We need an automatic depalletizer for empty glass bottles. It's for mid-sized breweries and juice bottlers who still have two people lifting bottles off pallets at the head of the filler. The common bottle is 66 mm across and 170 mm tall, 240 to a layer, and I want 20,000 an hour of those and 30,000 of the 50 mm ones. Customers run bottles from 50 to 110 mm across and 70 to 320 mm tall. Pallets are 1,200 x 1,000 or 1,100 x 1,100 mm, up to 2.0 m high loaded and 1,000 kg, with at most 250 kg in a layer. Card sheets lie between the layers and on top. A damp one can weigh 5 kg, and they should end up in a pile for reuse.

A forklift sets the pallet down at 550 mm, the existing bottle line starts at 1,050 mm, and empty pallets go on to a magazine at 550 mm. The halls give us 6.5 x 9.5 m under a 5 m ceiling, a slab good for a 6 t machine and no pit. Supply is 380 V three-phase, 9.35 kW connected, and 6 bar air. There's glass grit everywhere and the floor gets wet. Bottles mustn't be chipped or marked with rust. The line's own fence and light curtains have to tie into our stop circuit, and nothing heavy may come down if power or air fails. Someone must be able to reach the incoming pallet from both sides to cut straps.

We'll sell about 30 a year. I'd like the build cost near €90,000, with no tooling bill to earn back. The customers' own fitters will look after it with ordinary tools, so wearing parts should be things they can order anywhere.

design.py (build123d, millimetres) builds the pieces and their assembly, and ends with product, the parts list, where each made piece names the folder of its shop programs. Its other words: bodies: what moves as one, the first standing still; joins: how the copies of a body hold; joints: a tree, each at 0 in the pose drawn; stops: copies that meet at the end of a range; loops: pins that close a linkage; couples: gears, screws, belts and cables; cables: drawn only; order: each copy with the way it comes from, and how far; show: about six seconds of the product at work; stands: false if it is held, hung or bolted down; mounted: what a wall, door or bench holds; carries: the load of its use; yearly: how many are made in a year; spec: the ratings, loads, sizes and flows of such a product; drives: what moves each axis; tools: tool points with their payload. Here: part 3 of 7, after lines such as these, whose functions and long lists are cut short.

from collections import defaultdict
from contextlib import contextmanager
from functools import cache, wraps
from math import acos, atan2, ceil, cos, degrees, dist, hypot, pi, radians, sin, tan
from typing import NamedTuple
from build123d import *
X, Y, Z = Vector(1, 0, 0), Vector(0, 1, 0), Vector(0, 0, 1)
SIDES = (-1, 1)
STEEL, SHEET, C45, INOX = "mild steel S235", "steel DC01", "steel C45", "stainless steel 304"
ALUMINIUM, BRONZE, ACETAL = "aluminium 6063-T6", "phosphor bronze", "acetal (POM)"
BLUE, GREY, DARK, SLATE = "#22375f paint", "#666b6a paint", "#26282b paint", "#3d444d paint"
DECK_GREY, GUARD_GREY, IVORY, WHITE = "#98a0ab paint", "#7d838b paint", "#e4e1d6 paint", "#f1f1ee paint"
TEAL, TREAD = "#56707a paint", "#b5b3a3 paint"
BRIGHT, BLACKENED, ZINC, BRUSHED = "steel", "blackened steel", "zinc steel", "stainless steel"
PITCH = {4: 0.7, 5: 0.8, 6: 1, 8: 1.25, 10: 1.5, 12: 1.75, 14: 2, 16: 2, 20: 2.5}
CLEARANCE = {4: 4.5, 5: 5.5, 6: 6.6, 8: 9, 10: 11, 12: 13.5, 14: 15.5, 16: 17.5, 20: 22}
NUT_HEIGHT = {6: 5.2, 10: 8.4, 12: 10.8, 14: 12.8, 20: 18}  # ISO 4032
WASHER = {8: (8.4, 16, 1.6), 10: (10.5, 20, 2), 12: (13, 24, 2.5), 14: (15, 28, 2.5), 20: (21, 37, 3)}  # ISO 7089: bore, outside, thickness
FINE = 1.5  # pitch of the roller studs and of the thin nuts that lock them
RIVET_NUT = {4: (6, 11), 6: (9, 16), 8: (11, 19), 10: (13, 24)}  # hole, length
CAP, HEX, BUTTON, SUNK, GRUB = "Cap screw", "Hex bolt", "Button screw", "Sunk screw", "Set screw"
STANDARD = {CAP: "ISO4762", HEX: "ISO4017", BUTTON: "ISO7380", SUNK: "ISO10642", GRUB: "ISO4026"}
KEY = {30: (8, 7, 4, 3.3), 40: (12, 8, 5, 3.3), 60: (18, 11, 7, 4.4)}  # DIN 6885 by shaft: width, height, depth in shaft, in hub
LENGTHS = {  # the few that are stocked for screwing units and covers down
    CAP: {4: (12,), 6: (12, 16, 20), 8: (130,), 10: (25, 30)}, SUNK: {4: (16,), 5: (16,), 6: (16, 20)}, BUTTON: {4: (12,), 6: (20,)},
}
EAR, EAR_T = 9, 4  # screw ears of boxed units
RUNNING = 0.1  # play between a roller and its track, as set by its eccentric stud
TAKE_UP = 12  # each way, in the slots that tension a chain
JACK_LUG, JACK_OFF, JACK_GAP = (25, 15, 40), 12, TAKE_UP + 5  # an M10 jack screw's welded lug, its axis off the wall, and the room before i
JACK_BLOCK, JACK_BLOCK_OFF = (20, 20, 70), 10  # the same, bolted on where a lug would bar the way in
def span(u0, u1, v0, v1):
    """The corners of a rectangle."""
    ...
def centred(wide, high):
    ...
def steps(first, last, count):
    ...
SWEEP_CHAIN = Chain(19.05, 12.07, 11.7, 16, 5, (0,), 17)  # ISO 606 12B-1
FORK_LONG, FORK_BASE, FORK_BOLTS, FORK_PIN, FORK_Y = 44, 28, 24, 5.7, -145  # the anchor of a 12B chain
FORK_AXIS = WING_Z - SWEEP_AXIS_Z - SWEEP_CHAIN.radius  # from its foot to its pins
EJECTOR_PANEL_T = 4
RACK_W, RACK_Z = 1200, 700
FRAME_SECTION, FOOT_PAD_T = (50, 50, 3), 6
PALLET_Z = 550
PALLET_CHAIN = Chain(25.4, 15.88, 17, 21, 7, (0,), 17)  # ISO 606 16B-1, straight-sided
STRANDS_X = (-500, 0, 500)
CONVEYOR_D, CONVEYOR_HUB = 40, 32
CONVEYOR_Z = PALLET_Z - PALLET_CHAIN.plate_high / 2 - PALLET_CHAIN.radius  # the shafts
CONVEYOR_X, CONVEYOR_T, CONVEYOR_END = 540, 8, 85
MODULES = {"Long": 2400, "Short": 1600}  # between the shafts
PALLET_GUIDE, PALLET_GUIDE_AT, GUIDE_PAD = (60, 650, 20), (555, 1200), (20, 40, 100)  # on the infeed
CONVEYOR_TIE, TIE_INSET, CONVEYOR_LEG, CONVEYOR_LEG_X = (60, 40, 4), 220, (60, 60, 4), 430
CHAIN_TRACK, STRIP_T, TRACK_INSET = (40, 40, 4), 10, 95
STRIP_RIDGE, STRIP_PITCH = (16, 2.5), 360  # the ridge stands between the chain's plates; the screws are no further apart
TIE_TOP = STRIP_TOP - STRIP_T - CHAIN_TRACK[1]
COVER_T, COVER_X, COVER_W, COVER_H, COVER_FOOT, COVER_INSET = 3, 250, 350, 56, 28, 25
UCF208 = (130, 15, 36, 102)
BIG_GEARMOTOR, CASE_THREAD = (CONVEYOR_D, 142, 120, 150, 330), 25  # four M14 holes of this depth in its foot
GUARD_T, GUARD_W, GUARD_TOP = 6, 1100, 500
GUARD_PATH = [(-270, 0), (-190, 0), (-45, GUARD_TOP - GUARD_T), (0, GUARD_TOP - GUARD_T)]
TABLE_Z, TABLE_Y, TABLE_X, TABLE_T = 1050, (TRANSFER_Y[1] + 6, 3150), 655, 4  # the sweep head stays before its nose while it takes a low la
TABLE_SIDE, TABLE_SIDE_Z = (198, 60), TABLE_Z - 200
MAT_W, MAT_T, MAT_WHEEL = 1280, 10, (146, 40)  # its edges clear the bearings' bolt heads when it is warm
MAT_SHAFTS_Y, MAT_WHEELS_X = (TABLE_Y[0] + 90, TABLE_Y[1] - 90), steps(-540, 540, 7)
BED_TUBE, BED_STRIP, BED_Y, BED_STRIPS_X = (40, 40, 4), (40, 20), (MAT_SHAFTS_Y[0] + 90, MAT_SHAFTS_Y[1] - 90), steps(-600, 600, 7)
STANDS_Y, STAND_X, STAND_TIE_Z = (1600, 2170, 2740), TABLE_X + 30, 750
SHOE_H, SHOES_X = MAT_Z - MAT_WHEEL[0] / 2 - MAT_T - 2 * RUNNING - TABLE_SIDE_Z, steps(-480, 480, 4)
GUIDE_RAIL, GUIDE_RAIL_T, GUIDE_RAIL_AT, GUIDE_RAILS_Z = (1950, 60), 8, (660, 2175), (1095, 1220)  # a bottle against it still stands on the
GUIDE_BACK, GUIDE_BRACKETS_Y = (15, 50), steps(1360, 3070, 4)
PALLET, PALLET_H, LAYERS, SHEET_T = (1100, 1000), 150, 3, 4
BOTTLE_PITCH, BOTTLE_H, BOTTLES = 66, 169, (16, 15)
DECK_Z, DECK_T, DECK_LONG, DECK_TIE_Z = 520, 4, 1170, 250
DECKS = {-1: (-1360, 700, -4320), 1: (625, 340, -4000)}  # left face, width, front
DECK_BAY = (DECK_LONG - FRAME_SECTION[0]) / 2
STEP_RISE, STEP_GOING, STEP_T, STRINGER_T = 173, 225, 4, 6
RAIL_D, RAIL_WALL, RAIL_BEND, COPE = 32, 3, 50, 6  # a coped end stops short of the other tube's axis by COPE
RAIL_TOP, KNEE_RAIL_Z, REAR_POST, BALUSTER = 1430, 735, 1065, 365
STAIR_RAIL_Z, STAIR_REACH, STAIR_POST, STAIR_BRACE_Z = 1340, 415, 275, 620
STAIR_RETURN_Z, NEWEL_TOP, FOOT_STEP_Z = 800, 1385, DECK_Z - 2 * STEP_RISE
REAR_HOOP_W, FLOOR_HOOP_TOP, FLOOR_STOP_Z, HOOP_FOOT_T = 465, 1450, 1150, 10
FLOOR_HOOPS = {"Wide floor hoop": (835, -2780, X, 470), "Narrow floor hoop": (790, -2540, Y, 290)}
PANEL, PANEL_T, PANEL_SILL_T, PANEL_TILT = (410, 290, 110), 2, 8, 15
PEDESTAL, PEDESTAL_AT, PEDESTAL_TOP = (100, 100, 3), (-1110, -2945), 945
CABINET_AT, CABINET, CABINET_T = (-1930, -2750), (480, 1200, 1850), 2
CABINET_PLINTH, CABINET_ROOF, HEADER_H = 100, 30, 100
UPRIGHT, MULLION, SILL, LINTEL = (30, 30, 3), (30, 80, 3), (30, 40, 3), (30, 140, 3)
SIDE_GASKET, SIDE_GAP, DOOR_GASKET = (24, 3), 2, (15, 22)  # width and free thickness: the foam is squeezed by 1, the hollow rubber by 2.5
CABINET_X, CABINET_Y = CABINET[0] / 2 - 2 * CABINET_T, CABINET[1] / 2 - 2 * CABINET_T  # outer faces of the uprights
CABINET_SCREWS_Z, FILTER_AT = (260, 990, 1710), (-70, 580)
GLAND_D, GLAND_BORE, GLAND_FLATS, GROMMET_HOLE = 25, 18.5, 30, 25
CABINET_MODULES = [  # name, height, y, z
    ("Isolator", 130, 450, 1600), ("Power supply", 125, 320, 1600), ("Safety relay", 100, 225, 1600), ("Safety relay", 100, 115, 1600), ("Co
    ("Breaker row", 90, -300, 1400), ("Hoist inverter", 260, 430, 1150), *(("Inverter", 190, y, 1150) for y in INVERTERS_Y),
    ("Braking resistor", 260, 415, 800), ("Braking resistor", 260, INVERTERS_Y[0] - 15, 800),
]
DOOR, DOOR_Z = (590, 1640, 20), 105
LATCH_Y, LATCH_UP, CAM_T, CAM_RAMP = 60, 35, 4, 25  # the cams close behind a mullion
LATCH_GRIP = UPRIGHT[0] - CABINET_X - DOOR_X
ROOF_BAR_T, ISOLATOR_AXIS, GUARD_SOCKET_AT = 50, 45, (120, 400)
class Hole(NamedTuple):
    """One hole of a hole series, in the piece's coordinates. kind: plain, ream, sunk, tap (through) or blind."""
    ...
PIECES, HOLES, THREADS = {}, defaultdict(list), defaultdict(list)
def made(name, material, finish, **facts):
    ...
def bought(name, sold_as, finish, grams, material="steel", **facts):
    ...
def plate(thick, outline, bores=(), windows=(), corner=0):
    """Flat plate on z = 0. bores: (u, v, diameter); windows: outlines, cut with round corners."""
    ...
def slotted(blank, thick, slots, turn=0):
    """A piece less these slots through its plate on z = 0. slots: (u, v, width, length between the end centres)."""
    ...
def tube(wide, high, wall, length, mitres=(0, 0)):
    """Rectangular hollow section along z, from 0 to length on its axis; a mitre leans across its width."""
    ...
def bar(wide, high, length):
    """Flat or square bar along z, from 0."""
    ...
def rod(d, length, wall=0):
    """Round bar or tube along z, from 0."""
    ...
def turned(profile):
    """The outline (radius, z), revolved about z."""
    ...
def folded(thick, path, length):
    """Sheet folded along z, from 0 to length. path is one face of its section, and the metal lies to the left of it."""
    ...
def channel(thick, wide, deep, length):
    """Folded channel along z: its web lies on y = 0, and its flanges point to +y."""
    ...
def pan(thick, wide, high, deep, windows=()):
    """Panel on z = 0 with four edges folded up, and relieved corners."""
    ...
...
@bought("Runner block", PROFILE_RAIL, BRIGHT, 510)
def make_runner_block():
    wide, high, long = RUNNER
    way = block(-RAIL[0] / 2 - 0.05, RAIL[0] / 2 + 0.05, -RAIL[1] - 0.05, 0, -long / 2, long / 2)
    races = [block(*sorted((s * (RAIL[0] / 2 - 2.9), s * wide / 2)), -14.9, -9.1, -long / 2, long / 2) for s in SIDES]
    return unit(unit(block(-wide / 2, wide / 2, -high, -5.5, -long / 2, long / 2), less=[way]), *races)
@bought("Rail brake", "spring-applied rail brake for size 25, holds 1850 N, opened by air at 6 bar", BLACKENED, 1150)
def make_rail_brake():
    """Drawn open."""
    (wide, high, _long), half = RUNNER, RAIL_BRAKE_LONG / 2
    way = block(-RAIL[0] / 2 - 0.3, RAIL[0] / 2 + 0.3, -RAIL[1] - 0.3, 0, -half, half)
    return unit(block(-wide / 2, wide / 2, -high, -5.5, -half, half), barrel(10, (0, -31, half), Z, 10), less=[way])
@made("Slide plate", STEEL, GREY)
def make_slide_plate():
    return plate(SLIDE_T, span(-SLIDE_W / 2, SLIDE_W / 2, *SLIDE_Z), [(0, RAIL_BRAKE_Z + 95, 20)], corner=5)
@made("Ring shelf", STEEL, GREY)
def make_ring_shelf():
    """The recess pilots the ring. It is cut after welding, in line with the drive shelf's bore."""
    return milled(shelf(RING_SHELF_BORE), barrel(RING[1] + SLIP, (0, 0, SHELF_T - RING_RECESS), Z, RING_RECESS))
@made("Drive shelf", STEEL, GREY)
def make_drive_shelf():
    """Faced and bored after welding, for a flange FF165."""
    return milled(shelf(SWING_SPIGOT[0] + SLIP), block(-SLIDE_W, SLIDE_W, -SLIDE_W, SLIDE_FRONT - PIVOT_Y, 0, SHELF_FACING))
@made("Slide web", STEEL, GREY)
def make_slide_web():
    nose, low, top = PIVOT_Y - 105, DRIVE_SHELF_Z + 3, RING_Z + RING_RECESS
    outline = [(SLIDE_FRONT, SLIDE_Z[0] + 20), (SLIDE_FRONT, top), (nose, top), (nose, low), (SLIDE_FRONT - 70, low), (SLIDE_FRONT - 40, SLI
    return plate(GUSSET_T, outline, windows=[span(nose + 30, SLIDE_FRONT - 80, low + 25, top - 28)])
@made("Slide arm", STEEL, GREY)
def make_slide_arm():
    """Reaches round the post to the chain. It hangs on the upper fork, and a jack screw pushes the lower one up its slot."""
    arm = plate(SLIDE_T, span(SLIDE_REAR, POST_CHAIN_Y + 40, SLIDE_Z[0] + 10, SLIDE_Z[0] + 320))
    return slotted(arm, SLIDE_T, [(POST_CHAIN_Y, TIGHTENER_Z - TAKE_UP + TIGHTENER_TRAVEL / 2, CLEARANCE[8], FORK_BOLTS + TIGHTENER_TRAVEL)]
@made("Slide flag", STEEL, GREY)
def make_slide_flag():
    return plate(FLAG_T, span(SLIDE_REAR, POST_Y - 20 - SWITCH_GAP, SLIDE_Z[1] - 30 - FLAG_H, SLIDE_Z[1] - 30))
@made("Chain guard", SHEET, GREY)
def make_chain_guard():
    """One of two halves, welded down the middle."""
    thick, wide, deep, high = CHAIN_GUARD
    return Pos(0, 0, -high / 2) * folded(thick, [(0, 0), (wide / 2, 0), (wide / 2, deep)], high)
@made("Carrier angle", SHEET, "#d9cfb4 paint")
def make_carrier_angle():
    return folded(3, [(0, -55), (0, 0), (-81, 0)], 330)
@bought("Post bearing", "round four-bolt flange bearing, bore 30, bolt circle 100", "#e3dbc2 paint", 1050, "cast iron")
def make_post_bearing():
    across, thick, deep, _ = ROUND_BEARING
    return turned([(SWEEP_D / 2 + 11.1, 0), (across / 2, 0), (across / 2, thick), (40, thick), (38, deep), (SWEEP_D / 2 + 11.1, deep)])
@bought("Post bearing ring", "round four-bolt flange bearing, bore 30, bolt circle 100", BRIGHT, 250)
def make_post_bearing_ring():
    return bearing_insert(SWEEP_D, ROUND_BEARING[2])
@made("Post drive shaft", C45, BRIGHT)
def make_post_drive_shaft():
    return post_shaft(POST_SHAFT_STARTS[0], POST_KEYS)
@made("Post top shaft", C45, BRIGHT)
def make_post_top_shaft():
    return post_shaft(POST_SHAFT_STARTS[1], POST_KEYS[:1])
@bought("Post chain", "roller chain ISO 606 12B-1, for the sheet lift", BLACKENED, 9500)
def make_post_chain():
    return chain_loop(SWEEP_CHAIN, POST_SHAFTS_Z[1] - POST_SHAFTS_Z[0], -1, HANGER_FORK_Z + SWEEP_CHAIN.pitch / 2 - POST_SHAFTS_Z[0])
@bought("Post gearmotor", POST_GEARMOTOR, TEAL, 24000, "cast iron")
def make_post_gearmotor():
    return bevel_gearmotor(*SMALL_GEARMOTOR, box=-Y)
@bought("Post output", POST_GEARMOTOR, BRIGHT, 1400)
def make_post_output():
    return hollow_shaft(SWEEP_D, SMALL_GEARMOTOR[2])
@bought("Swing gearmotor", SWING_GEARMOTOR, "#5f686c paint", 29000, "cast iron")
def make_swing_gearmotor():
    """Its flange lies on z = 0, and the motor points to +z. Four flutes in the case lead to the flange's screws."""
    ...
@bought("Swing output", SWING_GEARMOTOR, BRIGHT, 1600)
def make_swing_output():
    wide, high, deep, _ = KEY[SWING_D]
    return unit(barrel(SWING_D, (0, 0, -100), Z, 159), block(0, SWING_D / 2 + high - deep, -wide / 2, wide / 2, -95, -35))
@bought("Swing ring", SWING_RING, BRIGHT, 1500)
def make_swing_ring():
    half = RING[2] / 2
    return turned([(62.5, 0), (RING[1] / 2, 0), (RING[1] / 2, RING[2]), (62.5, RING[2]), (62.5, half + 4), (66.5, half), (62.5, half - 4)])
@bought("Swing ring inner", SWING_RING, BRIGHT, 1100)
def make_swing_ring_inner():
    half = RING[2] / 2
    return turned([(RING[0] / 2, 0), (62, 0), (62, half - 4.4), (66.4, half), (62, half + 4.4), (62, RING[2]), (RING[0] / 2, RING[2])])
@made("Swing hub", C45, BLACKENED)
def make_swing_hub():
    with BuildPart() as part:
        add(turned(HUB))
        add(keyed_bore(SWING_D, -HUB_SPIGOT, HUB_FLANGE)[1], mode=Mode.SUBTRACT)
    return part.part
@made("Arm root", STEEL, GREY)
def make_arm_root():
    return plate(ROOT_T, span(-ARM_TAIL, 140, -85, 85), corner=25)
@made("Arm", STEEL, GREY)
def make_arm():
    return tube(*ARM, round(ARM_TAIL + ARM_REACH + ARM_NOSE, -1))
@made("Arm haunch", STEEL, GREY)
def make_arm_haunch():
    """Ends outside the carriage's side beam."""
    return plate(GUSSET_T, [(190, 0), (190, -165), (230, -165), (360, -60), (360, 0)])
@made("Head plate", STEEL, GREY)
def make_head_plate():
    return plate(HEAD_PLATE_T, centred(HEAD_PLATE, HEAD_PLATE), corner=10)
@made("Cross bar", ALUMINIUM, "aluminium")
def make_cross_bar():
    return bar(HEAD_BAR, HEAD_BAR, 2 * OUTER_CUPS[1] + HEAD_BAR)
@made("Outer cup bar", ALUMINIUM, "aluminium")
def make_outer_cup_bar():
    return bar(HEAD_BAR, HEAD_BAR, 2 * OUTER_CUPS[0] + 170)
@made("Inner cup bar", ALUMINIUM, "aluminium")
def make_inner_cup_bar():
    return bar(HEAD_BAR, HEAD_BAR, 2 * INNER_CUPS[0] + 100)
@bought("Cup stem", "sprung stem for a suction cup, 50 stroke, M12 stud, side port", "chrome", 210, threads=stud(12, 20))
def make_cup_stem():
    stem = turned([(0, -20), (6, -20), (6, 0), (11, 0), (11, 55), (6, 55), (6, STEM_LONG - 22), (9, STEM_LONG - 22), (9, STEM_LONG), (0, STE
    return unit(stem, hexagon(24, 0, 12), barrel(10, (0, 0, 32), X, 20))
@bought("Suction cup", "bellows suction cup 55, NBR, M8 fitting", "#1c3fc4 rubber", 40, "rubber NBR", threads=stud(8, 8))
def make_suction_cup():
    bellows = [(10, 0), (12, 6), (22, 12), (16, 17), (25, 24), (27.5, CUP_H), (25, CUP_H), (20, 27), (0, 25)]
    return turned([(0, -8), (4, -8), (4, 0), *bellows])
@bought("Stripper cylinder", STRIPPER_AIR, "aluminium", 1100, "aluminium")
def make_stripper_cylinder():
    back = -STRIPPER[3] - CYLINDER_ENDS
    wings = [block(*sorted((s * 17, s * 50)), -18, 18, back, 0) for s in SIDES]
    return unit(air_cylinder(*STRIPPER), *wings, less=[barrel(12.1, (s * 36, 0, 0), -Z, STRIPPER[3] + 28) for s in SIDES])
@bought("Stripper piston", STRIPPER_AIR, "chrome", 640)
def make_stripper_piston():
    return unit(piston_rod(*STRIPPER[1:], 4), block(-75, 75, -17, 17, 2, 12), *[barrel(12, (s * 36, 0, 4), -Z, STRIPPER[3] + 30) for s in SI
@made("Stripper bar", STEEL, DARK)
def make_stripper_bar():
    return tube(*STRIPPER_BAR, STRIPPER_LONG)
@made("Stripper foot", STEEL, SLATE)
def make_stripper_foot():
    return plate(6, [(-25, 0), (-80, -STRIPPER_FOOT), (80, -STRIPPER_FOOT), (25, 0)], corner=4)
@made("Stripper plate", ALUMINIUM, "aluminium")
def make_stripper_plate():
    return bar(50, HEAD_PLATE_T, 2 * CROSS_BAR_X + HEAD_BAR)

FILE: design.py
@made("Ejector panel", STEEL, GREY)
def make_ejector_panel():
    return plate(EJECTOR_PANEL_T, [(-240, -110), (260, -110), (260, 25), (-170, 25), (-240, -45)], corner=5)


@bought("Ejector", "vacuum ejector 24 V with blow-off and vacuum switch", "#c9ccd0 plastic", 320, "PBT-GF30")
def make_ejector():
    return housing(90, 40, 50, barrel(22, (0, -20, 28), -Y, 40))


@bought("Head valves", "valve terminal 24 V, two 5/2 valves, in a hood", "#4a4947 plastic", 1200, "aluminium")
def make_head_valves():
    return housing(200, 80, 100)


@bought("Head regulator", "pressure regulator with vacuum filter G1/4", "#dcdcd8 plastic", 600, "aluminium")
def make_head_regulator():
    return housing(110, 80, 95, barrel(36, (25, 0, 95), Z, 25), barrel(24, (25, 0, 120), Z, 25))


@made("Foot pad", STEEL, DARK)
def make_foot_pad():
    return plate(FOOT_PAD_T, span(-35, 85, -35, 35), [(60, 0, 14)], corner=8)  # M12 anchor


@made("Rack leg", STEEL, GREY)
def make_rack_leg():
    return tube(*FRAME_SECTION, RACK_Z - FOOT_PAD_T)


@made("Rack rail", STEEL, GREY)
def make_rack_rail():
    return tube(*FRAME_SECTION, RACK_W - FRAME_SECTION[0])


@made("Rack tray", SHEET, GREY)
def make_rack_tray():
    return pan(2, RACK_W + 100, RACK_W + 100, 90)


# ---------------------------------------------------------------- pallet conveyors


def conveyor_side(kind):
    """A jack screw pushes the tail bearing along its slots to tension the chains."""
    long = MODULES[kind]
    side = plate(CONVEYOR_T, span(-CONVEYOR_END, long + CONVEYOR_END, 350, PALLET_Z - 5), [(long, CONVEYOR_Z, CONVEYOR_D + 12)], corner=8)
    slots = [(0, 0, CONVEYOR_D + 12), *((u, v, 15) for u, v in centred(UCF208[3], UCF208[3]))]
    return slotted(side, CONVEYOR_T, [(u, CONVEYOR_Z + v, wide, 2 * TAKE_UP) for u, v, wide in slots])


def conveyor_cover(kind):
    """A hat section between two strands; it stands on its brims."""
    half, top = COVER_W / 2, COVER_H - COVER_T
    path = [(-half - COVER_FOOT, 0), (-half + COVER_T, 0), (-half + COVER_T, top), (half - COVER_T, top), (half - COVER_T, 0), (half + COVER_FOOT, 0)]
    return folded(COVER_T, path, MODULES[kind] - 2 * COVER_INSET)


def wear_strip(kind):
    """T-profile for ISO 606 16B chain, along z; its ridge, toward -y, guides the chain sideways."""
    (ridge, high), half, top = STRIP_RIDGE, CHAIN_TRACK[0] / 2, -STRIP_T / 2
    right = [(ridge / 2, top - high), (ridge / 2, top), (half, top), (half, STRIP_T / 2)]
    return plate(MODULES[kind] - 2 * TRACK_INSET, [*right, *((-u, v) for u, v in right[::-1])])


@made("Long conveyor side", STEEL, GUARD_GREY)
def make_long_conveyor_side():
    return conveyor_side("Long")


@made("Short conveyor side", STEEL, SLATE)
def make_short_conveyor_side():
    return conveyor_side("Short")


@made("Long chain track", STEEL, SLATE)
def make_long_chain_track():
    return tube(*CHAIN_TRACK, MODULES["Long"] - 2 * TRACK_INSET)


@made("Short chain track", STEEL, SLATE)
def make_short_chain_track():
    return tube(*CHAIN_TRACK, MODULES["Short"] - 2 * TRACK_INSET)


@made("Long wear strip", ACETAL, "black plastic")
def make_long_wear_strip():
    return wear_strip("Long")


@made("Short wear strip", ACETAL, "black plastic")
def make_short_wear_strip():
    return wear_strip("Short")


@made("Long conveyor cover", SHEET, TREAD)
def make_long_conveyor_cover():
    return conveyor_cover("Long")


@made("Short conveyor cover", SHEET, TREAD)
def make_short_conveyor_cover():
    return conveyor_cover("Short")


@bought("Long pallet chain", "roller chain 16B-1 with straight plates, pitch 25.4 mm, loop 5232 mm long", BLACKENED, 16000)
def make_long_pallet_chain():
    return chain_loop(PALLET_CHAIN, MODULES["Long"])


@bought("Short pallet chain", "roller chain 16B-1 with straight plates and a cranked link, pitch 25.4 mm, loop 3632 mm long", BLACKENED, 11000)
def make_short_pallet_chain():
    return chain_loop(PALLET_CHAIN, MODULES["Short"])


@made("Conveyor tie", STEEL, SLATE)
def make_conveyor_tie():
    return tube(*CONVEYOR_TIE, 2 * CONVEYOR_X)


@made("Conveyor leg", STEEL, SLATE)
def make_conveyor_leg():
    return tube(*CONVEYOR_LEG, round(TIE_TOP - CONVEYOR_TIE[1] - FOOT_PAD_T, 1))


def line_shaft(wall_x, wheels_x, driven):
    """The ends of a shaft between two walls, and its keyways; a driven one reaches into the gearmotor on the right."""
    start, deep = -wall_x - UCF208[2] - 20, BIG_GEARMOTOR[2]
    keys = [(x + 10, 36) for x in wheels_x] + [(wall_x + deep / 2, 80)] * driven
    return start, wall_x + deep + 22 if driven else -start, keys


def keyed_line_shaft(*sizes):
    start, end, keys = line_shaft(*sizes)
    return shaft(CONVEYOR_D, end - start, [(x - start, long) for x, long in keys])


@made("Conveyor head shaft", C45, BRIGHT)
def make_conveyor_head_shaft():
    return keyed_line_shaft(CONVEYOR_X + CONVEYOR_T, STRANDS_X, True)


@made("Conveyor tail shaft", C45, BRIGHT)
def make_conveyor_tail_shaft():
    return keyed_line_shaft(CONVEYOR_X + CONVEYOR_T, STRANDS_X, False)


@made("Pallet sprocket", C45, BLACKENED)
def make_pallet_sprocket():
    return chain_wheel(PALLET_CHAIN, CONVEYOR_D, CONVEYOR_HUB)


@bought("Line bearing", "flange bearing UCF208", GUARD_GREY, 1500, "cast iron")
def make_line_bearing():
    return flange_housing(CONVEYOR_D, *UCF208[:3])


@bought("Line bearing ring", "flange bearing UCF208", BRIGHT, 450)
def make_line_bearing_ring():
    return bearing_insert(CONVEYOR_D, UCF208[2])


LINE_GEARMOTOR = "helical-bevel gear motor with brake 380 V 0.75 kW, 47:1, hollow shaft 40"


@bought("Line gearmotor", LINE_GEARMOTOR, TEAL, 30000, "cast iron")
def make_line_gearmotor():
    return bevel_gearmotor(*BIG_GEARMOTOR)


@bought("Line output", LINE_GEARMOTOR, BRIGHT, 2000)
def make_line_output():
    return hollow_shaft(CONVEYOR_D, BIG_GEARMOTOR[2])


@bought("Pallet scanner", "diffuse light scanner 24 V, range 100, with M8 plug", "#2a62b8 plastic", 25, "PBT-GF30")
def make_pallet_scanner():
    """Looks up at the pallet's middle board: the leading edge slows the chains to a creep, and the trailing edge brakes them."""
    return housing(32, 20, 14, barrel(8, (0, -10, 8), -Y, 8), barrel(8, (0, 10, 8), Y, 1))


@made("Pallet guide", STEEL, SLATE)
def make_pallet_guide():
    wide, long, thick = PALLET_GUIDE
    return plate(thick, [(25, 0), (wide, 0), (wide, long), (0, long), (0, 120)], corner=5)


@made("Guide pad", STEEL, GUARD_GREY)
def make_guide_pad():
    return bar(*GUIDE_PAD)


@made("Fork guard", STEEL, GUARD_GREY)
def make_fork_guard():
    return folded(GUARD_T, GUARD_PATH, GUARD_W)


@made("Guard cheek", STEEL, GUARD_GREY)
def make_guard_cheek():
    return plate(GUARD_T, [(0, 0), (0, GUARD_TOP), (GUARD_PATH[2][0] - 5, GUARD_TOP), (GUARD_PATH[1][0] - 7, 0)])


@made("Chain shield", STEEL, GUARD_GREY)
def make_chain_shield():
    return plate(GUARD_T, span(-50, 50, 0, PALLET_Z - 5 - GUARD_TOP))


# ---------------------------------------------------------------- bottle table


def table_side():
    return channel(TABLE_T, *TABLE_SIDE, TABLE_Y[1] - TABLE_Y[0])


@made("Table side left", INOX, BRUSHED)
def make_table_side_left():
    return table_side()


@made("Table side right", INOX, BRUSHED)
def make_table_side_right():
    return table_side()


@made("Dead plate", INOX, BRUSHED)
def make_dead_plate():
    return folded(TABLE_T, [(MAT_SHAFTS_Y[0] - 28, TABLE_Z), (TABLE_Y[0], TABLE_Z), (TABLE_Y[0], TABLE_Z - 60)], 2 * TABLE_X)


@made("Bed tube", INOX, BRUSHED)
def make_bed_tube():
    return tube(*BED_TUBE, 2 * TABLE_X)


@made("Bed strip", ACETAL, "black plastic")
def make_bed_strip():
    return bar(*BED_STRIP, BED_Y[1] - BED_Y[0])


@made("Table head shaft", INOX, BRUSHED)
def make_table_head_shaft():
    return keyed_line_shaft(TABLE_X + TABLE_T, MAT_WHEELS_X, True)


@made("Table tail shaft", INOX, BRUSHED)
def make_table_tail_shaft():
    return keyed_line_shaft(TABLE_X + TABLE_T, MAT_WHEELS_X, False)


@bought("Mat wheel", "drive wheel for modular mat, 146 across, bore 40 with keyway", "white plastic", 520, ACETAL)
def make_mat_wheel():
    """Its teeth lie within the mat."""
    across, wide = MAT_WHEEL
    return unit(barrel(across, (0, 0, -wide / 2), Z, wide), barrel(80, (0, 0, 0), Z, CONVEYOR_HUB + 6), less=keyed_bore(CONVEYOR_D, -wide, wide))


@bought("Mat chain", "flat-top mat chain (modular belt), 1280 wide, 25.4 pitch", "#2b2d30 plastic", 44000, ACETAL)
def make_mat_chain():
    centres, inside = MAT_SHAFTS_Y[1] - MAT_SHAFTS_Y[0], MAT_WHEEL[0] + 2 * RUNNING
    with BuildPart() as part:
        with BuildSketch():
            with Locations((centres / 2, 0)):
                SlotCenterToCenter(centres, inside + 2 * MAT_T)
                SlotCenterToCenter(centres, inside, mode=Mode.SUBTRACT)
            with Locations([(x, inside / 2 + MAT_T) for x in steps(25, centres - 25, 37)]):
                Rectangle(2, 3, mode=Mode.SUBTRACT)
        extrude(amount=MAT_W / 2, both=True)
    return part.part


@bought("Return shoe", "return shoe for modular mat, radius 120, 60 wide", "white plastic", 190, "HDPE")
def make_return_shoe():
    """The mat's slack hangs between the rows of shoes, which is its take-up."""
    crown = barrel(240, (-30, 0, SHOE_H - 120), X, 60)
    return unit(unit(crown, less=[block(-30, 30, -120, 120, -240, 0), *[block(-30, 30, s * 95 - 25, s * 95 + 25, 0, SHOE_H) for s in SIDES]]), housing(60, 30, EAR_T))


@made("Stand leg", STEEL, DARK)
def make_stand_leg():
    return tube(*CONVEYOR_LEG, TABLE_SIDE_Z - CONVEYOR_LEG[1] - FOOT_PAD_T)


@made("Stand top", STEEL, DARK)
def make_stand_top():
    return tube(*CONVEYOR_LEG, 2 * STAND_X + CONVEYOR_LEG[0])


@made("Stand tie", STEEL, DARK)
def make_stand_tie():
    return tube(*CONVEYOR_LEG, STANDS_Y[1] - STANDS_Y[0] - CONVEYOR_LEG[0])


@bought("Guide bracket", "adjustable side guide bracket for conveyors, 200 high, with two rods and clamp lever", BRUSHED, 820, INOX)
def make_guide_bracket():
    """Its rods end on x = 0."""
    rods = [barrel(14, (0, 0, z - TABLE_SIDE_Z - TABLE_SIDE[0]), X, 70) for z in GUIDE_RAILS_Z]
    lever = [barrel(14, (18, 0, 195), Z, 22), block(11, 25, -7, 55, 210, 218, 5)]
    return unit(block(-15, 26, -36, 36, 0, 6, 4), block(10, 26, -14, 14, 0, 195), *rods, *lever)


@made("Guide backing", ALUMINIUM, "aluminium")
def make_guide_backing():
    return bar(*GUIDE_BACK, GUIDE_RAIL[0])


@made("Guide rail", ACETAL, "#2fa85a plastic")
def make_guide_rail():
    return plate(GUIDE_RAIL_T, centred(*GUIDE_RAIL), corner=15)


# ---------------------------------------------------------------- the load


@bought("Pallet", "wooden block pallet 1100 x 1000", "#dcb790 paint", 24000, "pine", prop=True)
def make_pallet():
    (x, y), high, board = (size / 2 for size in PALLET), PALLET_H, 20
    across, along = ([(-half, 120 - half), (-70, 70), (half - 120, half)] for half in (x, y))
    return unit(
        *[block(*u, -y, y, 0, board) for u in across],
        *[block(*u, *v, board, high - 2 * board) for u in across for v in along],
        *[block(-x, x, *v, high - 2 * board, high - board) for v in along],
        *[block(u - 60, u + 60, -y, y, high - board, high) for u in steps(60 - x, x - 60, 7)],
    )


@bought("Layer sheet", "layer sheet 1100 x 1000", "#c9a574 paint", 900, "card", prop=True)
def make_layer_sheet():
    return plate(SHEET_T, centred(*PALLET), corner=30)


@bought("Bottle layer", "one layer of 240 empty glass bottles", "#d3e6df plastic", 55000, "glass", prop=True)
def make_bottle_layer():
    r, (x, y) = BOTTLE_PITCH / 2 - 0.5, (BOTTLE_PITCH * (count - 1) / 2 for count in BOTTLES)
    bottle = turned([(0, 0), (r, 0), (r, 110), (13, 142), (13, BOTTLE_H), (0, BOTTLE_H)])
    return unit(block(-x, x, -y, y, 0, 1), *[place * bottle for place in GridLocations(BOTTLE_PITCH, BOTTLE_PITCH, *BOTTLES)])


# ---------------------------------------------------------------- decks and handrails


@made("Deck leg", STEEL, DECK_GREY)
def make_deck_leg():
    return tube(*FRAME_SECTION, DECK_Z - DECK_T - FRAME_SECTION[1] - FOOT_PAD_T)


@made("Deck beam", STEEL, DECK_GREY)
def make_deck_beam():
    return tube(*FRAME_SECTION, DECK_LONG)


@made("Deck tie", STEEL, DECK_GREY)
def make_deck_tie():
    return tube(*FRAME_SECTION, DECK_BAY - FRAME_SECTION[0])


def deck_joist(s):
    return tube(*FRAME_SECTION, DECKS[s][1] - 2 * FRAME_SECTION[0])


def deck_plate(s):
    return plate(DECK_T, span(0, DECKS[s][1], 0, DECK_LONG), corner=4)


def tread(s):
    return channel(STEP_T, STEP_GOING, 35, DECKS[s][1] - 2 * STRINGER_T)


@made("Deck joist left", STEEL, DECK_GREY)
def make_deck_joist_left():
    return deck_joist(-1)


@made("Deck joist right", STEEL, DECK_GREY)
def make_deck_joist_right():
    return deck_joist(1)


@made("Deck plate left", STEEL, TREAD)
def make_deck_plate_left():
    return deck_plate(-1)


@made("Deck plate right", STEEL, TREAD)
def make_deck_plate_right():
    return deck_plate(1)


@made("Tread left", STEEL, "#a5a5a2 paint")
def make_tread_left():
    return tread(-1)


@made("Tread right", STEEL, "#a5a5a2 paint")
def make_tread_right():
    return tread(1)


@made("Stringer", STEEL, DECK_GREY)
def make_stringer():
    upper, going = DECK_Z - STEP_RISE, STEP_GOING
    outline = [(0, upper), (-going, upper), (-going, FOOT_STEP_Z), (-2 * going, FOOT_STEP_Z), (-2 * going, 0), (60 - 2 * going, 0), (0, upper - 110)]
    return plate(STRINGER_T, outline)


def handrail(*corners):
    """Tube bent in the plane z = 0."""
    with BuildPart() as part:
        with BuildLine() as way:
            FilletPolyline(*corners, radius=RAIL_BEND)
        with BuildSketch(Plane(corners[0], z_dir=Vector(*corners[1]) - Vector(*corners[0]))):
            Circle(RAIL_D / 2)
            Circle(RAIL_D / 2 - RAIL_WALL, mode=Mode.SUBTRACT)
        sweep(path=way.wire())
    return part.part


def hoop(wide, foot, top):
    return [(0, foot), (0, top), (wide, top), (wide, foot)]


def rail_tube(length, coped_ends):
    return rod(RAIL_D, round(length - coped_ends * COPE, 1), RAIL_WALL)


STAIR_RAIL = [(-STAIR_POST - COPE, STAIR_RETURN_Z), (-STAIR_REACH, STAIR_RETURN_Z), (-STAIR_REACH, STAIR_RAIL_Z - STAIR_REACH), (-COPE * cos(pi / 4), STAIR_RAIL_Z - COPE * sin(pi / 4))]

HOOPS = {"Rear hoop": hoop(REAR_HOOP_W, DECK_Z, RAIL_TOP), **{name: hoop(place[3], HOOP_FOOT_T, FLOOR_HOOP_TOP) for name, place in FLOOR_HOOPS.items()}}
DECK_RAIL = [(0, DECK_Z), (0, RAIL_TOP), (DECK_LONG - 25, RAIL_TOP)]


@made("Deck rail", INOX, BRUSHED)
def make_deck_rail():
    return handrail(*DECK_RAIL)


@made("Stair rail", INOX, BRUSHED)
def make_stair_rail():
    return handrail(*STAIR_RAIL)


@made("Rear hoop", INOX, BRUSHED)
def make_rear_hoop():
    return handrail(*HOOPS["Rear hoop"])


@made("Wide floor hoop", INOX, BRUSHED)
def make_wide_floor_hoop():
    return handrail(*HOOPS["Wide floor hoop"])


@made("Narrow floor hoop", INOX, BRUSHED)
def make_narrow_floor_hoop():
    return handrail(*HOOPS["Narrow floor hoop"])


@made("Hoop foot", INOX, BRUSHED)
def make_hoop_foot():
    return plate(HOOP_FOOT_T, centred(70, 170), [(0, s * 60, 14) for s in SIDES], corner=8)  # M12 anchors, across the hoop


@made("Rail post", INOX, BRUSHED)
def make_rail_post():
    return rail_tube(RAIL_TOP - DECK_Z, 1)


@made("Newel", INOX, BRUSHED)
def make_newel():
    return rail_tube(NEWEL_TOP - DECK_Z, 0)


@made("Stair post", INOX, BRUSHED)
def make_stair_post():
    return rail_tube(STAIR_RAIL_Z - STAIR_POST - FOOT_STEP_Z, 1)


@made("Stair brace", INOX, BRUSHED)
def make_stair_brace():
    return rail_tube(hypot(STAIR_POST, STAIR_POST), 2)


@made("Knee rail", INOX, BRUSHED)
def make_knee_rail():
    return rail_tube(REAR_POST, 2)


@made("Hoop rail", INOX, BRUSHED)
def make_hoop_rail():
    return rail_tube(REAR_HOOP_W, 2)


@made("Baluster", INOX, BRUSHED)
def make_baluster():
    return rail_tube(RAIL_TOP - KNEE_RAIL_Z, 2)


@made("Rail cap", INOX, BRUSHED)
def make_rail_cap():
    return rod(RAIL_D, 3)


@made("Stop plate", INOX, BRUSHED)
def make_stop_plate():
    return plate(8, centred(110, 70), corner=6)


@bought("Stop box", "emergency stop box, two channels, with reset button", "#d8d8d2 plastic", 300, "PC")
def make_stop_box():
    return housing(70, 66, 50, barrel(18, (-20, -18, 50), Z, 4))


@bought("Stop button", "mushroom button 40, latching, M22", "#d8341e plastic", 40, "PC", threads=stud(22, 10, 1.5))
def make_stop_button():
    return turned([(0, -10), (11, -10), (11, 0), (14, 0), (14, 14), (20, 14), (20, 22), (14, 27), (0, 28)])


# ---------------------------------------------------------------- operator panel

SCREEN, SCREEN_Z, PANEL_BUTTONS = (130, 95), 35, list(zip(("Start button", "Jog button", "Jog button", "Halt button"), steps(-85, 85, 4)))
BUTTONS_Z = -55


@made("Pedestal", STEEL, WHITE)
def make_pedestal():
    return tube(*PEDESTAL, PEDESTAL_TOP - FOOT_PAD_T, (0, PANEL_TILT))


@made("Pedestal foot", STEEL, WHITE)
def make_pedestal_foot():
    return plate(FOOT_PAD_T, centred(240, 240), [(x, y, 14) for x, y in centred(190, 190)], corner=15)


@made("Panel box", SHEET, WHITE)
def make_panel_box():
    """Its face is z = 0."""
    window = [(u, v - SCREEN_Z) for u, v in centred(SCREEN[0] + 4, SCREEN[1] + 4)]
    return pan(PANEL_T, *PANEL, windows=[window])


@made("Panel sill", STEEL, WHITE)
def make_panel_sill():
    """Carries the box's sides on the pedestal."""
    inside = PANEL[0] / 2 - PANEL_T
    return plate(PANEL_SILL_T, span(-inside, inside, 10, PANEL[2]), [(0, PANEL[2] / 2, 40)])


@made("Panel bar", STEEL, WHITE)
def make_panel_bar():
    return bar(15, 15, PANEL[1] - 20)


@made("Panel back", SHEET, WHITE)
def make_panel_back():
    return plate(PANEL_T, centred(*PANEL[:2]), corner=4)


@made("Panel bezel", ACETAL, "black plastic")
def make_panel_bezel():
    return plate(3, centred(310, 220), windows=[centred(276, 186)], corner=6)


@bought("Touch screen", "touch panel 7 inch, 24 V 8 W", "#2f8fd0 plastic", 600, "PC-ABS")
def make_touch_screen():
    return housing(150, 115, 35, block(-SCREEN[0] / 2, SCREEN[0] / 2, -SCREEN[1] / 2, SCREEN[1] / 2, -4, 0, 4))


def push_button():
    return turned([(0, -30), (11, -30), (11, 0), (15, 0), (15, 8), (11, 8), (11, 12), (0, 12)])


@bought("Start button", "push button 22 mm, lit, 24 V", "#2f9a6a plastic", 40, "PC", threads=stud(22, 30, 1.5))
def make_start_button():
    return push_button()


@bought("Halt button", "push button 22 mm, 24 V", "#d8341e plastic", 40, "PC", threads=stud(22, 30, 1.5))
def make_halt_button():
    return push_button()


@bought("Jog button", "push button 22 mm, 24 V, hold-to-run", "#b9bcc0 plastic", 40, "PC", threads=stud(22, 30, 1.5))
def make_jog_button():
    return push_button()


@bought("Button nut", "ring nut M22 x 1.5", "black plastic", 4, "PA6", threads=[{"male": False, "d": 22, "pitch": 1.5, "from": [0, 0, 0], "to": [0, 0, 8]}])
def make_button_nut():
    return unit(hexagon(28, 0, 8), less=[barrel(22, (0, 0, 0), Z, 8)])


@bought("Panel handle", "tube handle, 180 between the screws", "#d8341e plastic", 150, "PA6")
def make_panel_handle():
    return unit(barrel(24, (-105, 0, 38), X, 210), *[barrel(20, (s * 90, 0, 0), Z, 38) for s in SIDES])


# ---------------------------------------------------------------- cabinet

FAN_AT, TOWER_AT = (-25, -250), (113, -450)


@made("Cabinet plinth", SHEET, IVORY)
def make_cabinet_plinth():
    return pan(CABINET_T, *CABINET[:2], CABINET_PLINTH)


@bought("Cable gland", "cable gland M25 x 1.5, IP68, with strain relief and a sealing insert to suit its cable", "#9aa0a6 plastic", 16, "PA6", threads=stud(GLAND_D, 10, FINE))
def make_cable_gland():
    """Its shoulder on z = 0, the thread toward -z; the dome squeezes the insert onto the cable."""
    r, wide = GLAND_D / 2, GLAND_FLATS / 2
    dome = turned([(0, -10), (r, -10), (r, 0), (wide - 1, 0), (wide - 1, 22), (wide - 4, 28), (0, 28)])
    return unit(dome, hexagon(GLAND_FLATS, 0, 5), hexagon(GLAND_FLATS, 10, 20), less=[barrel(GLAND_BORE, (0, 0, -10), Z, 38)])


@bought("Gland nut", "lock nut M25 x 1.5 for a cable gland", "#9aa0a6 plastic", 3, "PA6", threads=[{"male": False, "d": GLAND_D, "pitch": FINE, "from": [0, 0, 0], "to": [0, 0, 6]}])
def make_gland_nut():
    return unit(hexagon(GLAND_FLATS + 2, 0, 6), less=[barrel(GLAND_D, (0, 0, 0), Z, 6)])


@made("Cabinet roof", SHEET, IVORY)
def make_cabinet_roof():
    return pan(CABINET_T, *CABINET[:2], CABINET_ROOF, windows=[[(FAN_AT[0] + u, v - FAN_AT[1]) for u, v in centred(120, 120)]])


@made("Cabinet upright", STEEL, IVORY)
def make_cabinet_upright():
    return tube(*UPRIGHT, CABINET[2] - CABINET_PLINTH - CABINET_T)


@made("Mullion", STEEL, IVORY)
def make_mullion():
    return tube(*MULLION, CABINET[2] - CABINET_PLINTH - CABINET_T)


DOOR_WAY = CABINET_Y - UPRIGHT[1] - MULLION[1] / 2


@made("Door sill", STEEL, IVORY)
def make_door_sill():
    return tube(*SILL, DOOR_WAY)


@made("Lintel", STEEL, IVORY)
def make_lintel():
    return tube(*LINTEL, DOOR_WAY)


@made("Side sill", STEEL, IVORY)
def make_side_sill():
    return tube(*SILL, 2 * (CABINET_X - UPRIGHT[0]))


def gasket(wide, high, band, thick):
    with BuildPart() as part:
        with BuildSketch():
            RectangleRounded(wide, high, 8)
            RectangleRounded(wide - 2 * band, high - 2 * band, 4, mode=Mode.SUBTRACT)
        extrude(amount=thick)
    return part.part


@bought("Side gasket", "self-adhesive closed-cell EPDM foam strip 24 x 3, 4.3 m", "black rubber", 45, "foam")
def make_side_gasket():
    return gasket(2 * CABINET_X - 6, CABINET[2] - CABINET_PLINTH - CABINET_ROOF - 8, *SIDE_GASKET)


@bought("Door gasket", "self-adhesive hollow EPDM door seal 15 x 22, 4.4 m", "black rubber", 520, "rubber EPDM")
def make_door_gasket():
    return gasket(DOOR[0] - 20, DOOR[1] - 20, *DOOR_GASKET)


def cabinet_wall(half, windows=()):
    return plate(CABINET_T, span(-half, half, CABINET_PLINTH + 2, CABINET[2] - CABINET_ROOF - 2), windows=windows, corner=4)


@made("Cabinet side", SHEET, IVORY)
def make_cabinet_side():
    return cabinet_wall(CABINET_X - 2)


@made("Filter side", SHEET, IVORY)
def make_filter_side():
    return cabinet_wall(CABINET_X - 2, [[(FILTER_AT[0] + u, FILTER_AT[1] + v) for u, v in centred(210, 210)]])


@made("Cabinet back", SHEET, IVORY)
def make_cabinet_back():
    """Welded all round; it reaches up behind the roof's edge."""
    return plate(CABINET_T, span(-CABINET_Y, CABINET_Y, CABINET_PLINTH, CABINET[2] - 2 * CABINET_T))


@made("Cabinet header", SHEET, "#1f9ad6 paint")
def make_cabinet_header():
    return plate(3, centred(CABINET[1], HEADER_H), corner=3)


@made("Cabinet door", SHEET, IVORY)
def make_cabinet_door():
    return pan(PANEL_T, *DOOR)


@made("Mounting plate", "galvanised steel DX51D", ZINC)
def make_mounting_plate():
    return plate(3, span(4 - CABINET_Y, CABINET_Y - 4, 200, 1780), corner=5)


DOOR_HINGE = "weld-on cabinet hinge 12 x 80"


@bought("Hinge foot", DOOR_HINGE, IVORY, 55)
def make_hinge_foot():
    """The leaf lies on the upright, toward -y; its two knuckles hold the pin."""
    knuckles = [solid for z in (-40, 20) for solid in (barrel(11.6, (0, 0, z), Z, 20), block(0, 10, -4, 0, z, z + 20))]
    return unit(*knuckles, barrel(6, (0, 0, -40), Z, 80), block(8.5, 10, -15, 0, -40, 40))


@bought("Hinge head", DOOR_HINGE, IVORY, 30)
def make_hinge_head():
    return unit(barrel(11.6, (0, 0, -19.9), Z, 39.8), block(-5, 4, -6, 0, -19.9, 19.9), less=[barrel(6.1, (0, 0, -20), Z, 40)])


DOOR_LATCH = "cabinet swing handle with lock, quarter-turn spindle and cam"


@bought("Door handle", DOOR_LATCH, "#b9bcc0 plastic", 220, "zinc")
def make_door_handle():
    return housing(130, 30, 12, barrel(22, (LATCH_UP, 0, 0), -Z, 18), less=[barrel(16.1, (LATCH_UP, 0, 12), -Z, 30)])


@bought("Door lever", DOOR_LATCH, "#b9bcc0 plastic", 200, "zinc")
def make_door_lever():
    spindle = [barrel(16, (LATCH_UP, 0, 13), -Z, LATCH_GRIP + 13), barrel(20, (LATCH_UP, 0, -18.1), -Z, 3)]
    return unit(block(-55, 45, -9, 9, 12.1, 22, 4), *spindle)


@bought("Door cam", DOOR_LATCH, ZINC, 40)
def make_door_cam():
    """Its ramps draw the door onto the seal. It sits on a square of the spindle, which is left off."""
    ramps = [Pos(0, s * 3, 0) * Rot(s * CAM_RAMP, 0, 0) * block(14, LATCH_Y, *sorted((0, s * 12)), -6, 0) for s in SIDES]
    return unit(block(-10, LATCH_Y - 3, -10, 10, 0, CAM_T, 4), less=ramps)


@bought("Earth stud", "flanged weld stud M6 with toothed washer and nuts, for an earth lead", ZINC, 16)
def make_earth_stud():
    return unit(barrel(24, (0, 0, 0), Z, 3), hexagon(10, 3, 10), barrel(6, (0, 0, 0), Z, 15))


@made("Anchor tab", STEEL, IVORY)
def make_anchor_tab():
    return plate(FOOT_PAD_T, span(-30, 30, 0, 50), [(0, 28, 14)], corner=5)  # M12 anchor


@made("Roof bar", STEEL, IVORY)
def make_roof_bar():
    """Takes a lifting eye's load to the uprights, and the side's gasket."""
    return bar(UPRIGHT[0], ROOF_BAR_T, 2 * (CABINET_X - UPRIGHT[0]))


@bought("Filter", "inlet filter 250 x 250, IP54, with louvres, mat and seal", "#e9e8e2 plastic", 450, "ABS")
def make_filter():
    slots = [block(-105, 105, v - 3, v + 3, 0, 10) for v in steps(-96, 96, 13)]
    return unit(block(-125, 125, -125, 125, 0, 8, 6), less=slots)


@bought("Roof fan", "roof fan 24 V 30 W, IP54, with hood and seal", "#e3d3c8 plastic", 1500, "ABS")
def make_roof_fan():
    slots = [block(-80, 80, -60, 60, z, z + 6) for z in (25, 40, 55)]
    return housing(150, 150, 80, less=[barrel(116, (0, 0, 0), Z, 60), *slots])


@bought("Signal tower", "signal tower 24 V 5 W, three lamps, on a pole", "#f0efeb plastic", 650, "PC")
def make_signal_tower():
    lamps = [p for z in (345, 385, 425) for p in ((30, z), (28, z + 1.5), (30, z + 3))]
    return housing(50, 50, 12, turned([(0, 0), (11, 0), (11, 290), (30, 305), *lamps, (30, 468), (24, 475), (0, 475)]))


@bought("Lifting eye", "eye bolt DIN 580 M12", ZINC, 180, threads=stud(12, 20))
def make_lifting_eye():
    return unit(turned([(0, -20), (6, -20), (6, 0), (15, 0), (13, 10), (0, 10)]), Solid.make_torus(21, 6, Plane((0, 0, 30), z_dir=Y)))


@bought("Hoist inverter", "inverter 380 V 4 kW with safe torque off, brake output and braking chopper", "#3a3d42 plastic", 4200, "PC-ABS")
def make_hoist_inverter():
    return housing(260, 140, 190)


@bought("Inverter", "inverter 380 V 0.75 kW with safe torque off, brake output, encoder input and braking chopper", "#3a3d42 plastic", 1600, "PC-ABS")
def make_inverter():
    return housing(190, 75, 160)


@bought("Braking resistor", "braking resistor 220 ohm, 500 W, 2.9 kW peak, in an aluminium case with thermal cut-out", "aluminium", 950, "aluminium")
def make_braking_resistor():
    return housing(260, 60, 34, less=[block(-130, 130, y - 2, y + 2, 30, 34) for y in steps(-20, 20, 5)])


@bought("Power supply", "power supply 380 V to 24 V 10 A", "aluminium", 1100, "aluminium")
def make_power_supply():
    return housing(125, 70, 125)


@bought("Controller", "programmable controller 24 V with 64 inputs and outputs", "#55606a plastic", 900, "PC-ABS")
def make_controller():
    return housing(110, 320, 80)


@bought("Safety relay", "configurable safety relay 24 V, two channels, for stop buttons, or for guard doors and light curtains with muting", "#e8c51c plastic", 300, "PC-ABS")
def make_safety_relay():
    return housing(100, 45, 115)


@bought("Guard socket", "keyed industrial socket, 24 poles, 24 V, IP65, for the line's doors and light curtains", "#9aa0a6 plastic", 260, "aluminium")
def make_guard_socket():
    return housing(110, 44, 30, less=[block(-48, 48, -15, 15, 12, 30, 3)])


@bought("Isolator", "side-operated main switch with circuit breaker 380 V 32 A", "#c9ccd0 plastic", 700, "PC-ABS")
def make_isolator():
    return housing(130, 90, 90, less=[barrel(8.2, (0, 45, ISOLATOR_AXIS), -Y, 20)])


@bought("Isolator handle", "lockable rotary handle with extension shaft for the main switch", "#d8341e plastic", 200, "PC-ABS")
def make_isolator_handle():
    reach = CABINET[1] / 2 - CABINET_MODULES[0][2] - 30
    return housing(66, 66, 14, block(-30, 30, -8, 8, 14, 40, 4), barrel(8, (0, 0, 0), -Z, reach))


@bought("Breaker row", "ten three-pole circuit breakers 380 V on a busbar: one of 16 A, nine of 6 A", "#d9dad6 plastic", 3200, "PC-ABS")
def make_breaker_row():
    return housing(90, 450, 75, *[block(-8, 8, y - 15, y + 15, 75, 85) for y in steps(-202.5, 202.5, 10)])


@bought("Terminal strip", "terminal strip with earth terminals, 150 ways", "#9aa0a6 plastic", 1800, "PA6")
def make_terminal_strip():
    return housing(960, 50, 48)


# ---------------------------------------------------------------- words of the layout

PLACES, BODIES, JOINS, ORDER, MOUNTED = defaultdict(list), defaultdict(list, frame=[]), [], [], {}
JOINTS, COUPLES, STOPS, LOOPS, DRIVES, CABLES = [], [], [], [], [], []
FRAMES, OWNERS, BENCHES, BENCH_OF = [Location()], ["frame"], [ORDER], {}


def at(x, y, z, way=Z, along=None):
    """A place: the piece's z points along way, and its x along along."""
    along = along or (Y if abs(way.X) > 0.9 else X)
    return Plane((x, y, z), x_dir=along, z_dir=way).location


def on_x(x0, x1, y=0, z=0):
    """For a plate drawn in (y, z) that lies between these two x."""
    return at(min(x0, x1), y, z, X, Y)


def on_y(y0, y1, x=0, z=0):
    """For a plate drawn in (x, z) that lies between these two y."""
    return at(x, max(y0, y1), z, -Y, X)


def numbers(vector):
    return [round(v, 4) + 0.0 for v in vector]


def point(p, place=None):
    return numbers(((place or FRAMES[-1]) * Pos(*p)).position)


def direction(way, place=None):
    return numbers(Vector(point(way, place)) - Vector(point((0, 0, 0), place)))


@contextmanager
def stacked(stack, item):
    stack.append(item)
    yield
    stack.pop()


def datum(place):
    """Within it, places are measured from this one."""
    return stacked(FRAMES, FRAMES[-1] * place)


def body(name):
    """Within it, copies move with this body."""
    return stacked(OWNERS, name)


@contextmanager
def group(name, way=Z, **how):
    """What is built on the bench, and then brought in as one."""
    with stacked(BENCHES, bench := []):
        yield
    BENCHES[-1].append({"group": name, "steps": bench})
    step([f"@{name}"], way, **how)


def step(copies, way=Z, travel=150, path=None, **how):
    move = {"path": [direction(Vector(*leg)) for leg in path]} if path else {"from": direction(way), "travel": travel}
    BENCHES[-1].append({"put": copies, **({} if "in_place" in how else move), **how})
    BENCH_OF.update(dict.fromkeys(copies, BENCHES[-1]))


def copy(name, place, on=None):
    PLACES[name].append(FRAMES[-1] * place)
    label = f"{name}-{len(PLACES[name])}"
    BODIES[on or OWNERS[-1]].append(label)
    return label


def put(name, place, way=Z, weld=(), anchored=False, **how):
    """One copy, brought in from way and welded to these."""
    label = copy(name, place)
    step([label], way, **how)
    JOINS.extend([label, other, "weld"] for other in ([weld] if isinstance(weld, str) else weld))
    if anchored:
        MOUNTED.setdefault(len(ORDER), label)
    return label


def put_pair(fixed, moving, place, moves_with, way=Z, shift=Pos(), **how):
    """A bought unit: its fixed and its moving part go in together."""
    pair = [copy(fixed, place), copy(moving, place * shift, moves_with)]
    step(pair, way, **how)
    return pair

def bore(label, start, way, d, depth, kind="plain", pitch=0):
    """Adds a hole to the series of this copy's piece, unless another copy has given it already."""
    name, _, number = label.rpartition("-")
    own = PLACES[name][int(number) - 1].inverse() * FRAMES[-1]
    hole = Hole(tuple(point(start, own)), tuple(direction(way, own)), kind, d, depth, pitch)
    middle = lambda h: Vector(h.at) + Vector(h.way) * (h.depth / 2)
    if all((middle(hole) - middle(other)).length > 0.01 for other in HOLES[name]):
        HOLES[name].append(hole)
        if pitch and "bought" in PIECES[name]:
            THREADS[name].append({"male": False, "d": d, "pitch": pitch, "from": hole.at, "to": numbers(Vector(hole.at) + Vector(hole.way) * depth)})


def tap(label, start, way, d, wall, reach, pitch=None):
    """A thread for a shank that goes reach deep: right through a thin wall, blind in a thick one."""
    pitch = pitch or PITCH[d]
    through = wall <= max(2.5 * d, reach + 7 * pitch)
    bore(label, start, way, d, wall if through else reach + 2 * pitch, "tap" if through else "blind", pitch)


def nuts(d, seats, way, travel, from_below):
    """from_below: those of a lower row come up from under the frame."""
    PIECES[f"Nut M{d}"] = {"bought": f"ISO4032 M{d}"}
    top = max(seat.Z for seat in seats)
    for seat in seats:
        put(f"Nut M{d}", at(*seat, way), way, travel=travel, path=seat.Z < top - 1 and from_below and [way * travel, Z * -150])


def thin_nut(d, seat, way, travel, then=()):
    PIECES[f"Thin nut M{d}"] = {"bought": f"ISO4035 M{d}" + f"x{FINE}" * (d > 10)}
    put(f"Thin nut M{d}", at(*seat, way), way, travel=travel, path=then and [way * travel, *then])


def washers(d, seats, out, path=None):
    PIECES[f"Washer M{d}"] = {"bought": f"ISO7089 M{d}"}
    step([copy(f"Washer M{d}", at(*seat, out)) for seat in seats], out, 10, path)


def rivet_nuts(d, seats, way, host, cover):
    """Sets rivet nuts in a wall, before the piece that covers them goes on."""
    name, (_, long), bench = f"Rivet nut M{d}", RIVET_NUT[d], BENCH_OF[host]
    thread = {"male": False, "d": d, "pitch": PITCH[d], "from": [0, 0, 0], "to": [0, 0, -long]}
    PIECES[name] = {"bought": f"knurled thin-head rivet nut M{d}", "finish": ZINC, "material": "steel", "threads": [thread]}
    copies = [copy(name, at(*seat, -way)) for seat in seats]
    JOINS.extend([label, host, "crimp"] for label in copies)
    before = next((k for k, done in enumerate(bench) if cover in done.get("put", ()) or done.get("steps", ()) is BENCH_OF.get(cover)), len(bench))
    bench.insert(before, {"put": copies, "from": direction(-way), "travel": long + 2})


def screws(kind, d, length, seats, way, *stack, nut=False, washer=False, then=(), **how):
    """Screws that point along way from these seats. stack: (copy or None for a gap, thickness) in turn. A nut lies behind the last, or it is
    tapped; if it is thinner than the screw, it gets a rivet nut. then: the moves that bring the screws into a narrow place."""
    name, ends = f"{kind} M{d}x{length}", []
    PIECES[name] = {"bought": f"{STANDARD[kind]} M{d}x{length}"}
    if washer:
        washers(d, seats, -way, then and [way * -10, *then])
        seats, stack = [Vector(*seat) - way * WASHER[d][2] for seat in seats], ((None, WASHER[d][2]), *stack)
    (host, wall), thin = stack[-1], not nut and stack[-1][1] < d
    for seat in seats:
        depth = 0
        for k, (label, thick) in enumerate(stack):
            start = Vector(*seat) + way * depth
            if k == len(stack) - 1 and thin:
                bore(label, start, way, RIVET_NUT[d][0], thick)
            elif k == len(stack) - 1 and not nut:
                tap(label, start, way, d, thick, length - depth)
            elif kind == SUNK and k == 0:
                bore(label, start, way, d, thick, "sunk")
            elif label:
                bore(label, start, way, CLEARANCE[d], thick)
            depth += thick
        ends.append(Vector(*seat) + way * depth)
    if thin:
        rivet_nuts(d, [end - way * wall for end in ends], way, host, next(label for label, _ in stack[-2::-1] if label))
    step([copy(name, at(*seat, -way)) for seat in seats], -way, length + 2, then and [way * -(length + 2), *then], **how)
    if nut:
        nuts(d, ends, way, length - depth + 2, not then)


def fasten(name, place, spots, thick, onto, wall, d=6, kind=CAP, nut=False, **how):
    """Puts a piece with its z = 0 on another, and screws it down through its thickness at these spots."""
    out = Vector(direction(Z, place))
    label = put(name, place, **{"way": out, **how})
    hold(label, place, spots, thick, onto, wall, d, kind, nut)
    return label


def hold(label, place, spots, thick, onto, wall, d=6, kind=CAP, nut=False, then=(), backing=None):
    """The screws of fasten, in the shortest stock length that bites fully. backing: a tapped pad behind the wall, and its thickness."""
    stack = [(label, thick), (onto, wall), *[backing] * bool(backing)]
    last = stack[-1][1]
    bite = last + NUT_HEIGHT[d] + PITCH[d] if nut else RIVET_NUT[d][1] - 3 if last < d else min(last, 1.2 * d)
    length = next((n for n in LENGTHS[kind][d] if n >= sum(t for _, t in stack[:-1]) + bite), LENGTHS[kind][d][-1])
    screws(kind, d, length, [point((u, v, thick), place) for u, v in spots], -Vector(direction(Z, place)), *stack, nut=nut, then=then)


def ears(wide):
    return [(s * (wide / 2 + EAR), 0) for s in SIDES]


def screw_in(name, seat, out, d, long, into, wall, pitch=None, **how):
    """A bought part that is turned into a tapped hole by its own stud."""
    tap(into, seat, -out, d, wall, long, pitch)
    return put(name, at(*seat, out), out, **{"travel": long + 2, **how})


def roller(name, size, seat, out, into, wall, travel=None, nut_then=()):
    """A cam follower in a plain bore: turning its stud sets it to the track, and a thin nut locks it."""
    bore(into, seat, -out, size.collar, wall, "ream" if size.collar <= 25 else "plain")
    put(name, at(*seat, out), out, travel=travel or size.long + 2)
    thin_nut(size.stud, Vector(*seat) - out * wall, -out, size.long - wall + 1, nut_then)


def set_screw(hub, centre, out, shaft_d, hub_d, d=8):
    """A set screw through a hub, from the side out, onto its shaft."""
    wall = (hub_d - shaft_d) / 2
    length = 35 if wall > 33 else 10
    name = f"{GRUB} M{d}x{length}"
    PIECES[name] = {"bought": f"{STANDARD[GRUB]} M{d}x{length}"}
    bore(hub, Vector(*centre) + out * (hub_d / 2), -out, d, wall + 1, "tap", PITCH[d])
    put(name, at(*(Vector(*centre) + out * (shaft_d / 2 + length)), out), out, travel=wall + 2)


def jack_lug(seat, out, push, wall):
    """Welded on a wall that faces out, short of the edge at seat that its screw is to push."""
    wide, thick, long = JACK_LUG
    across = out.cross(push)
    return put("Jack lug", at(*(Vector(*seat) + out * wide / 2 - push * (JACK_GAP + thick / 2) - across * long / 2), across, out), out, weld=wall)


def jack_screw(lug, seat, out, push, thick=JACK_LUG[1], off=JACK_OFF, length=60):
    """The screw through that lug, with its lock nut."""
    tip, name = Vector(*seat) + out * off, f"{HEX} M10x{length}"
    back = tip - push * (JACK_GAP + thick)
    PIECES[name] = {"bought": f"{STANDARD[HEX]} M10x{length}"}
    tap(lug, back, push, 10, thick, length)
    PIECES["Nut M10"] = {"bought": "ISO4032 M10"}
    put("Nut M10", at(*back, -push, out.cross(push)), out)
    put(name, at(*(tip - push * length), -push, out.cross(push)), path=[push * -(JACK_GAP + thick + NUT_HEIGHT[10] + 2), out * 150])


def jack_block(seat, out, push, wall, wall_t, length=60):
    """A jack screw in a block that is bolted through the wall."""
    wide, thick, long = JACK_BLOCK
    across, foot = out.cross(push), Vector(*seat) - push * (JACK_GAP + thick / 2)
    with group(f"jack {len(PLACES['Jack block']) + 1}", out):
        holder = put("Jack block", at(*(foot + out * wide / 2 - across * long / 2), across, out))
        jack_screw(holder, seat, out, push, thick, JACK_BLOCK_OFF, length)
    screws(CAP, 8, 25, [foot - out * wall_t + across * (s * 22) for s in SIDES], out, (wall, wall_t), (holder, wide))


def pin_through(chain, fork):
    """The bushes of the chain that this fork's pins pass."""
    name, _, number = fork.rpartition("-")
    place = FRAMES[-1].inverse() * PLACES[name][int(number) - 1]
    for s in SIDES:
        bore(chain, point((s * SWEEP_CHAIN.pitch / 2, -14, FORK_AXIS), place), Vector(direction(Y, place)), FORK_PIN + 0.05, 28)


def key(d, length, place):
    """A key in its shaft; place is that of the shaft, moved to the keyway's middle."""
    name = f"Key {KEY[d][0]}x{length}"
    PIECES[name] = {"bought": f"parallel key DIN 6885 A {KEY[d][0]} x {KEY[d][1]} x {length}", "finish": BRIGHT, "material": C45}
    return put(name, place, Vector(direction(X, place)), travel=KEY[d][1])


def joint(name, kind, on, where, axis, limits=None, **words):
    """A joint that moves the body of the same name."""
    JOINTS.append({"name": name, "type": kind, "on": on, "moves": name, "at": point(where), "axis": direction(axis), **({"range": list(limits)} if limits else {}), **words})


def couple(follows, driver, between, **words):
    COUPLES.append({"follows": follows, "drive": driver, "between": between, **words})
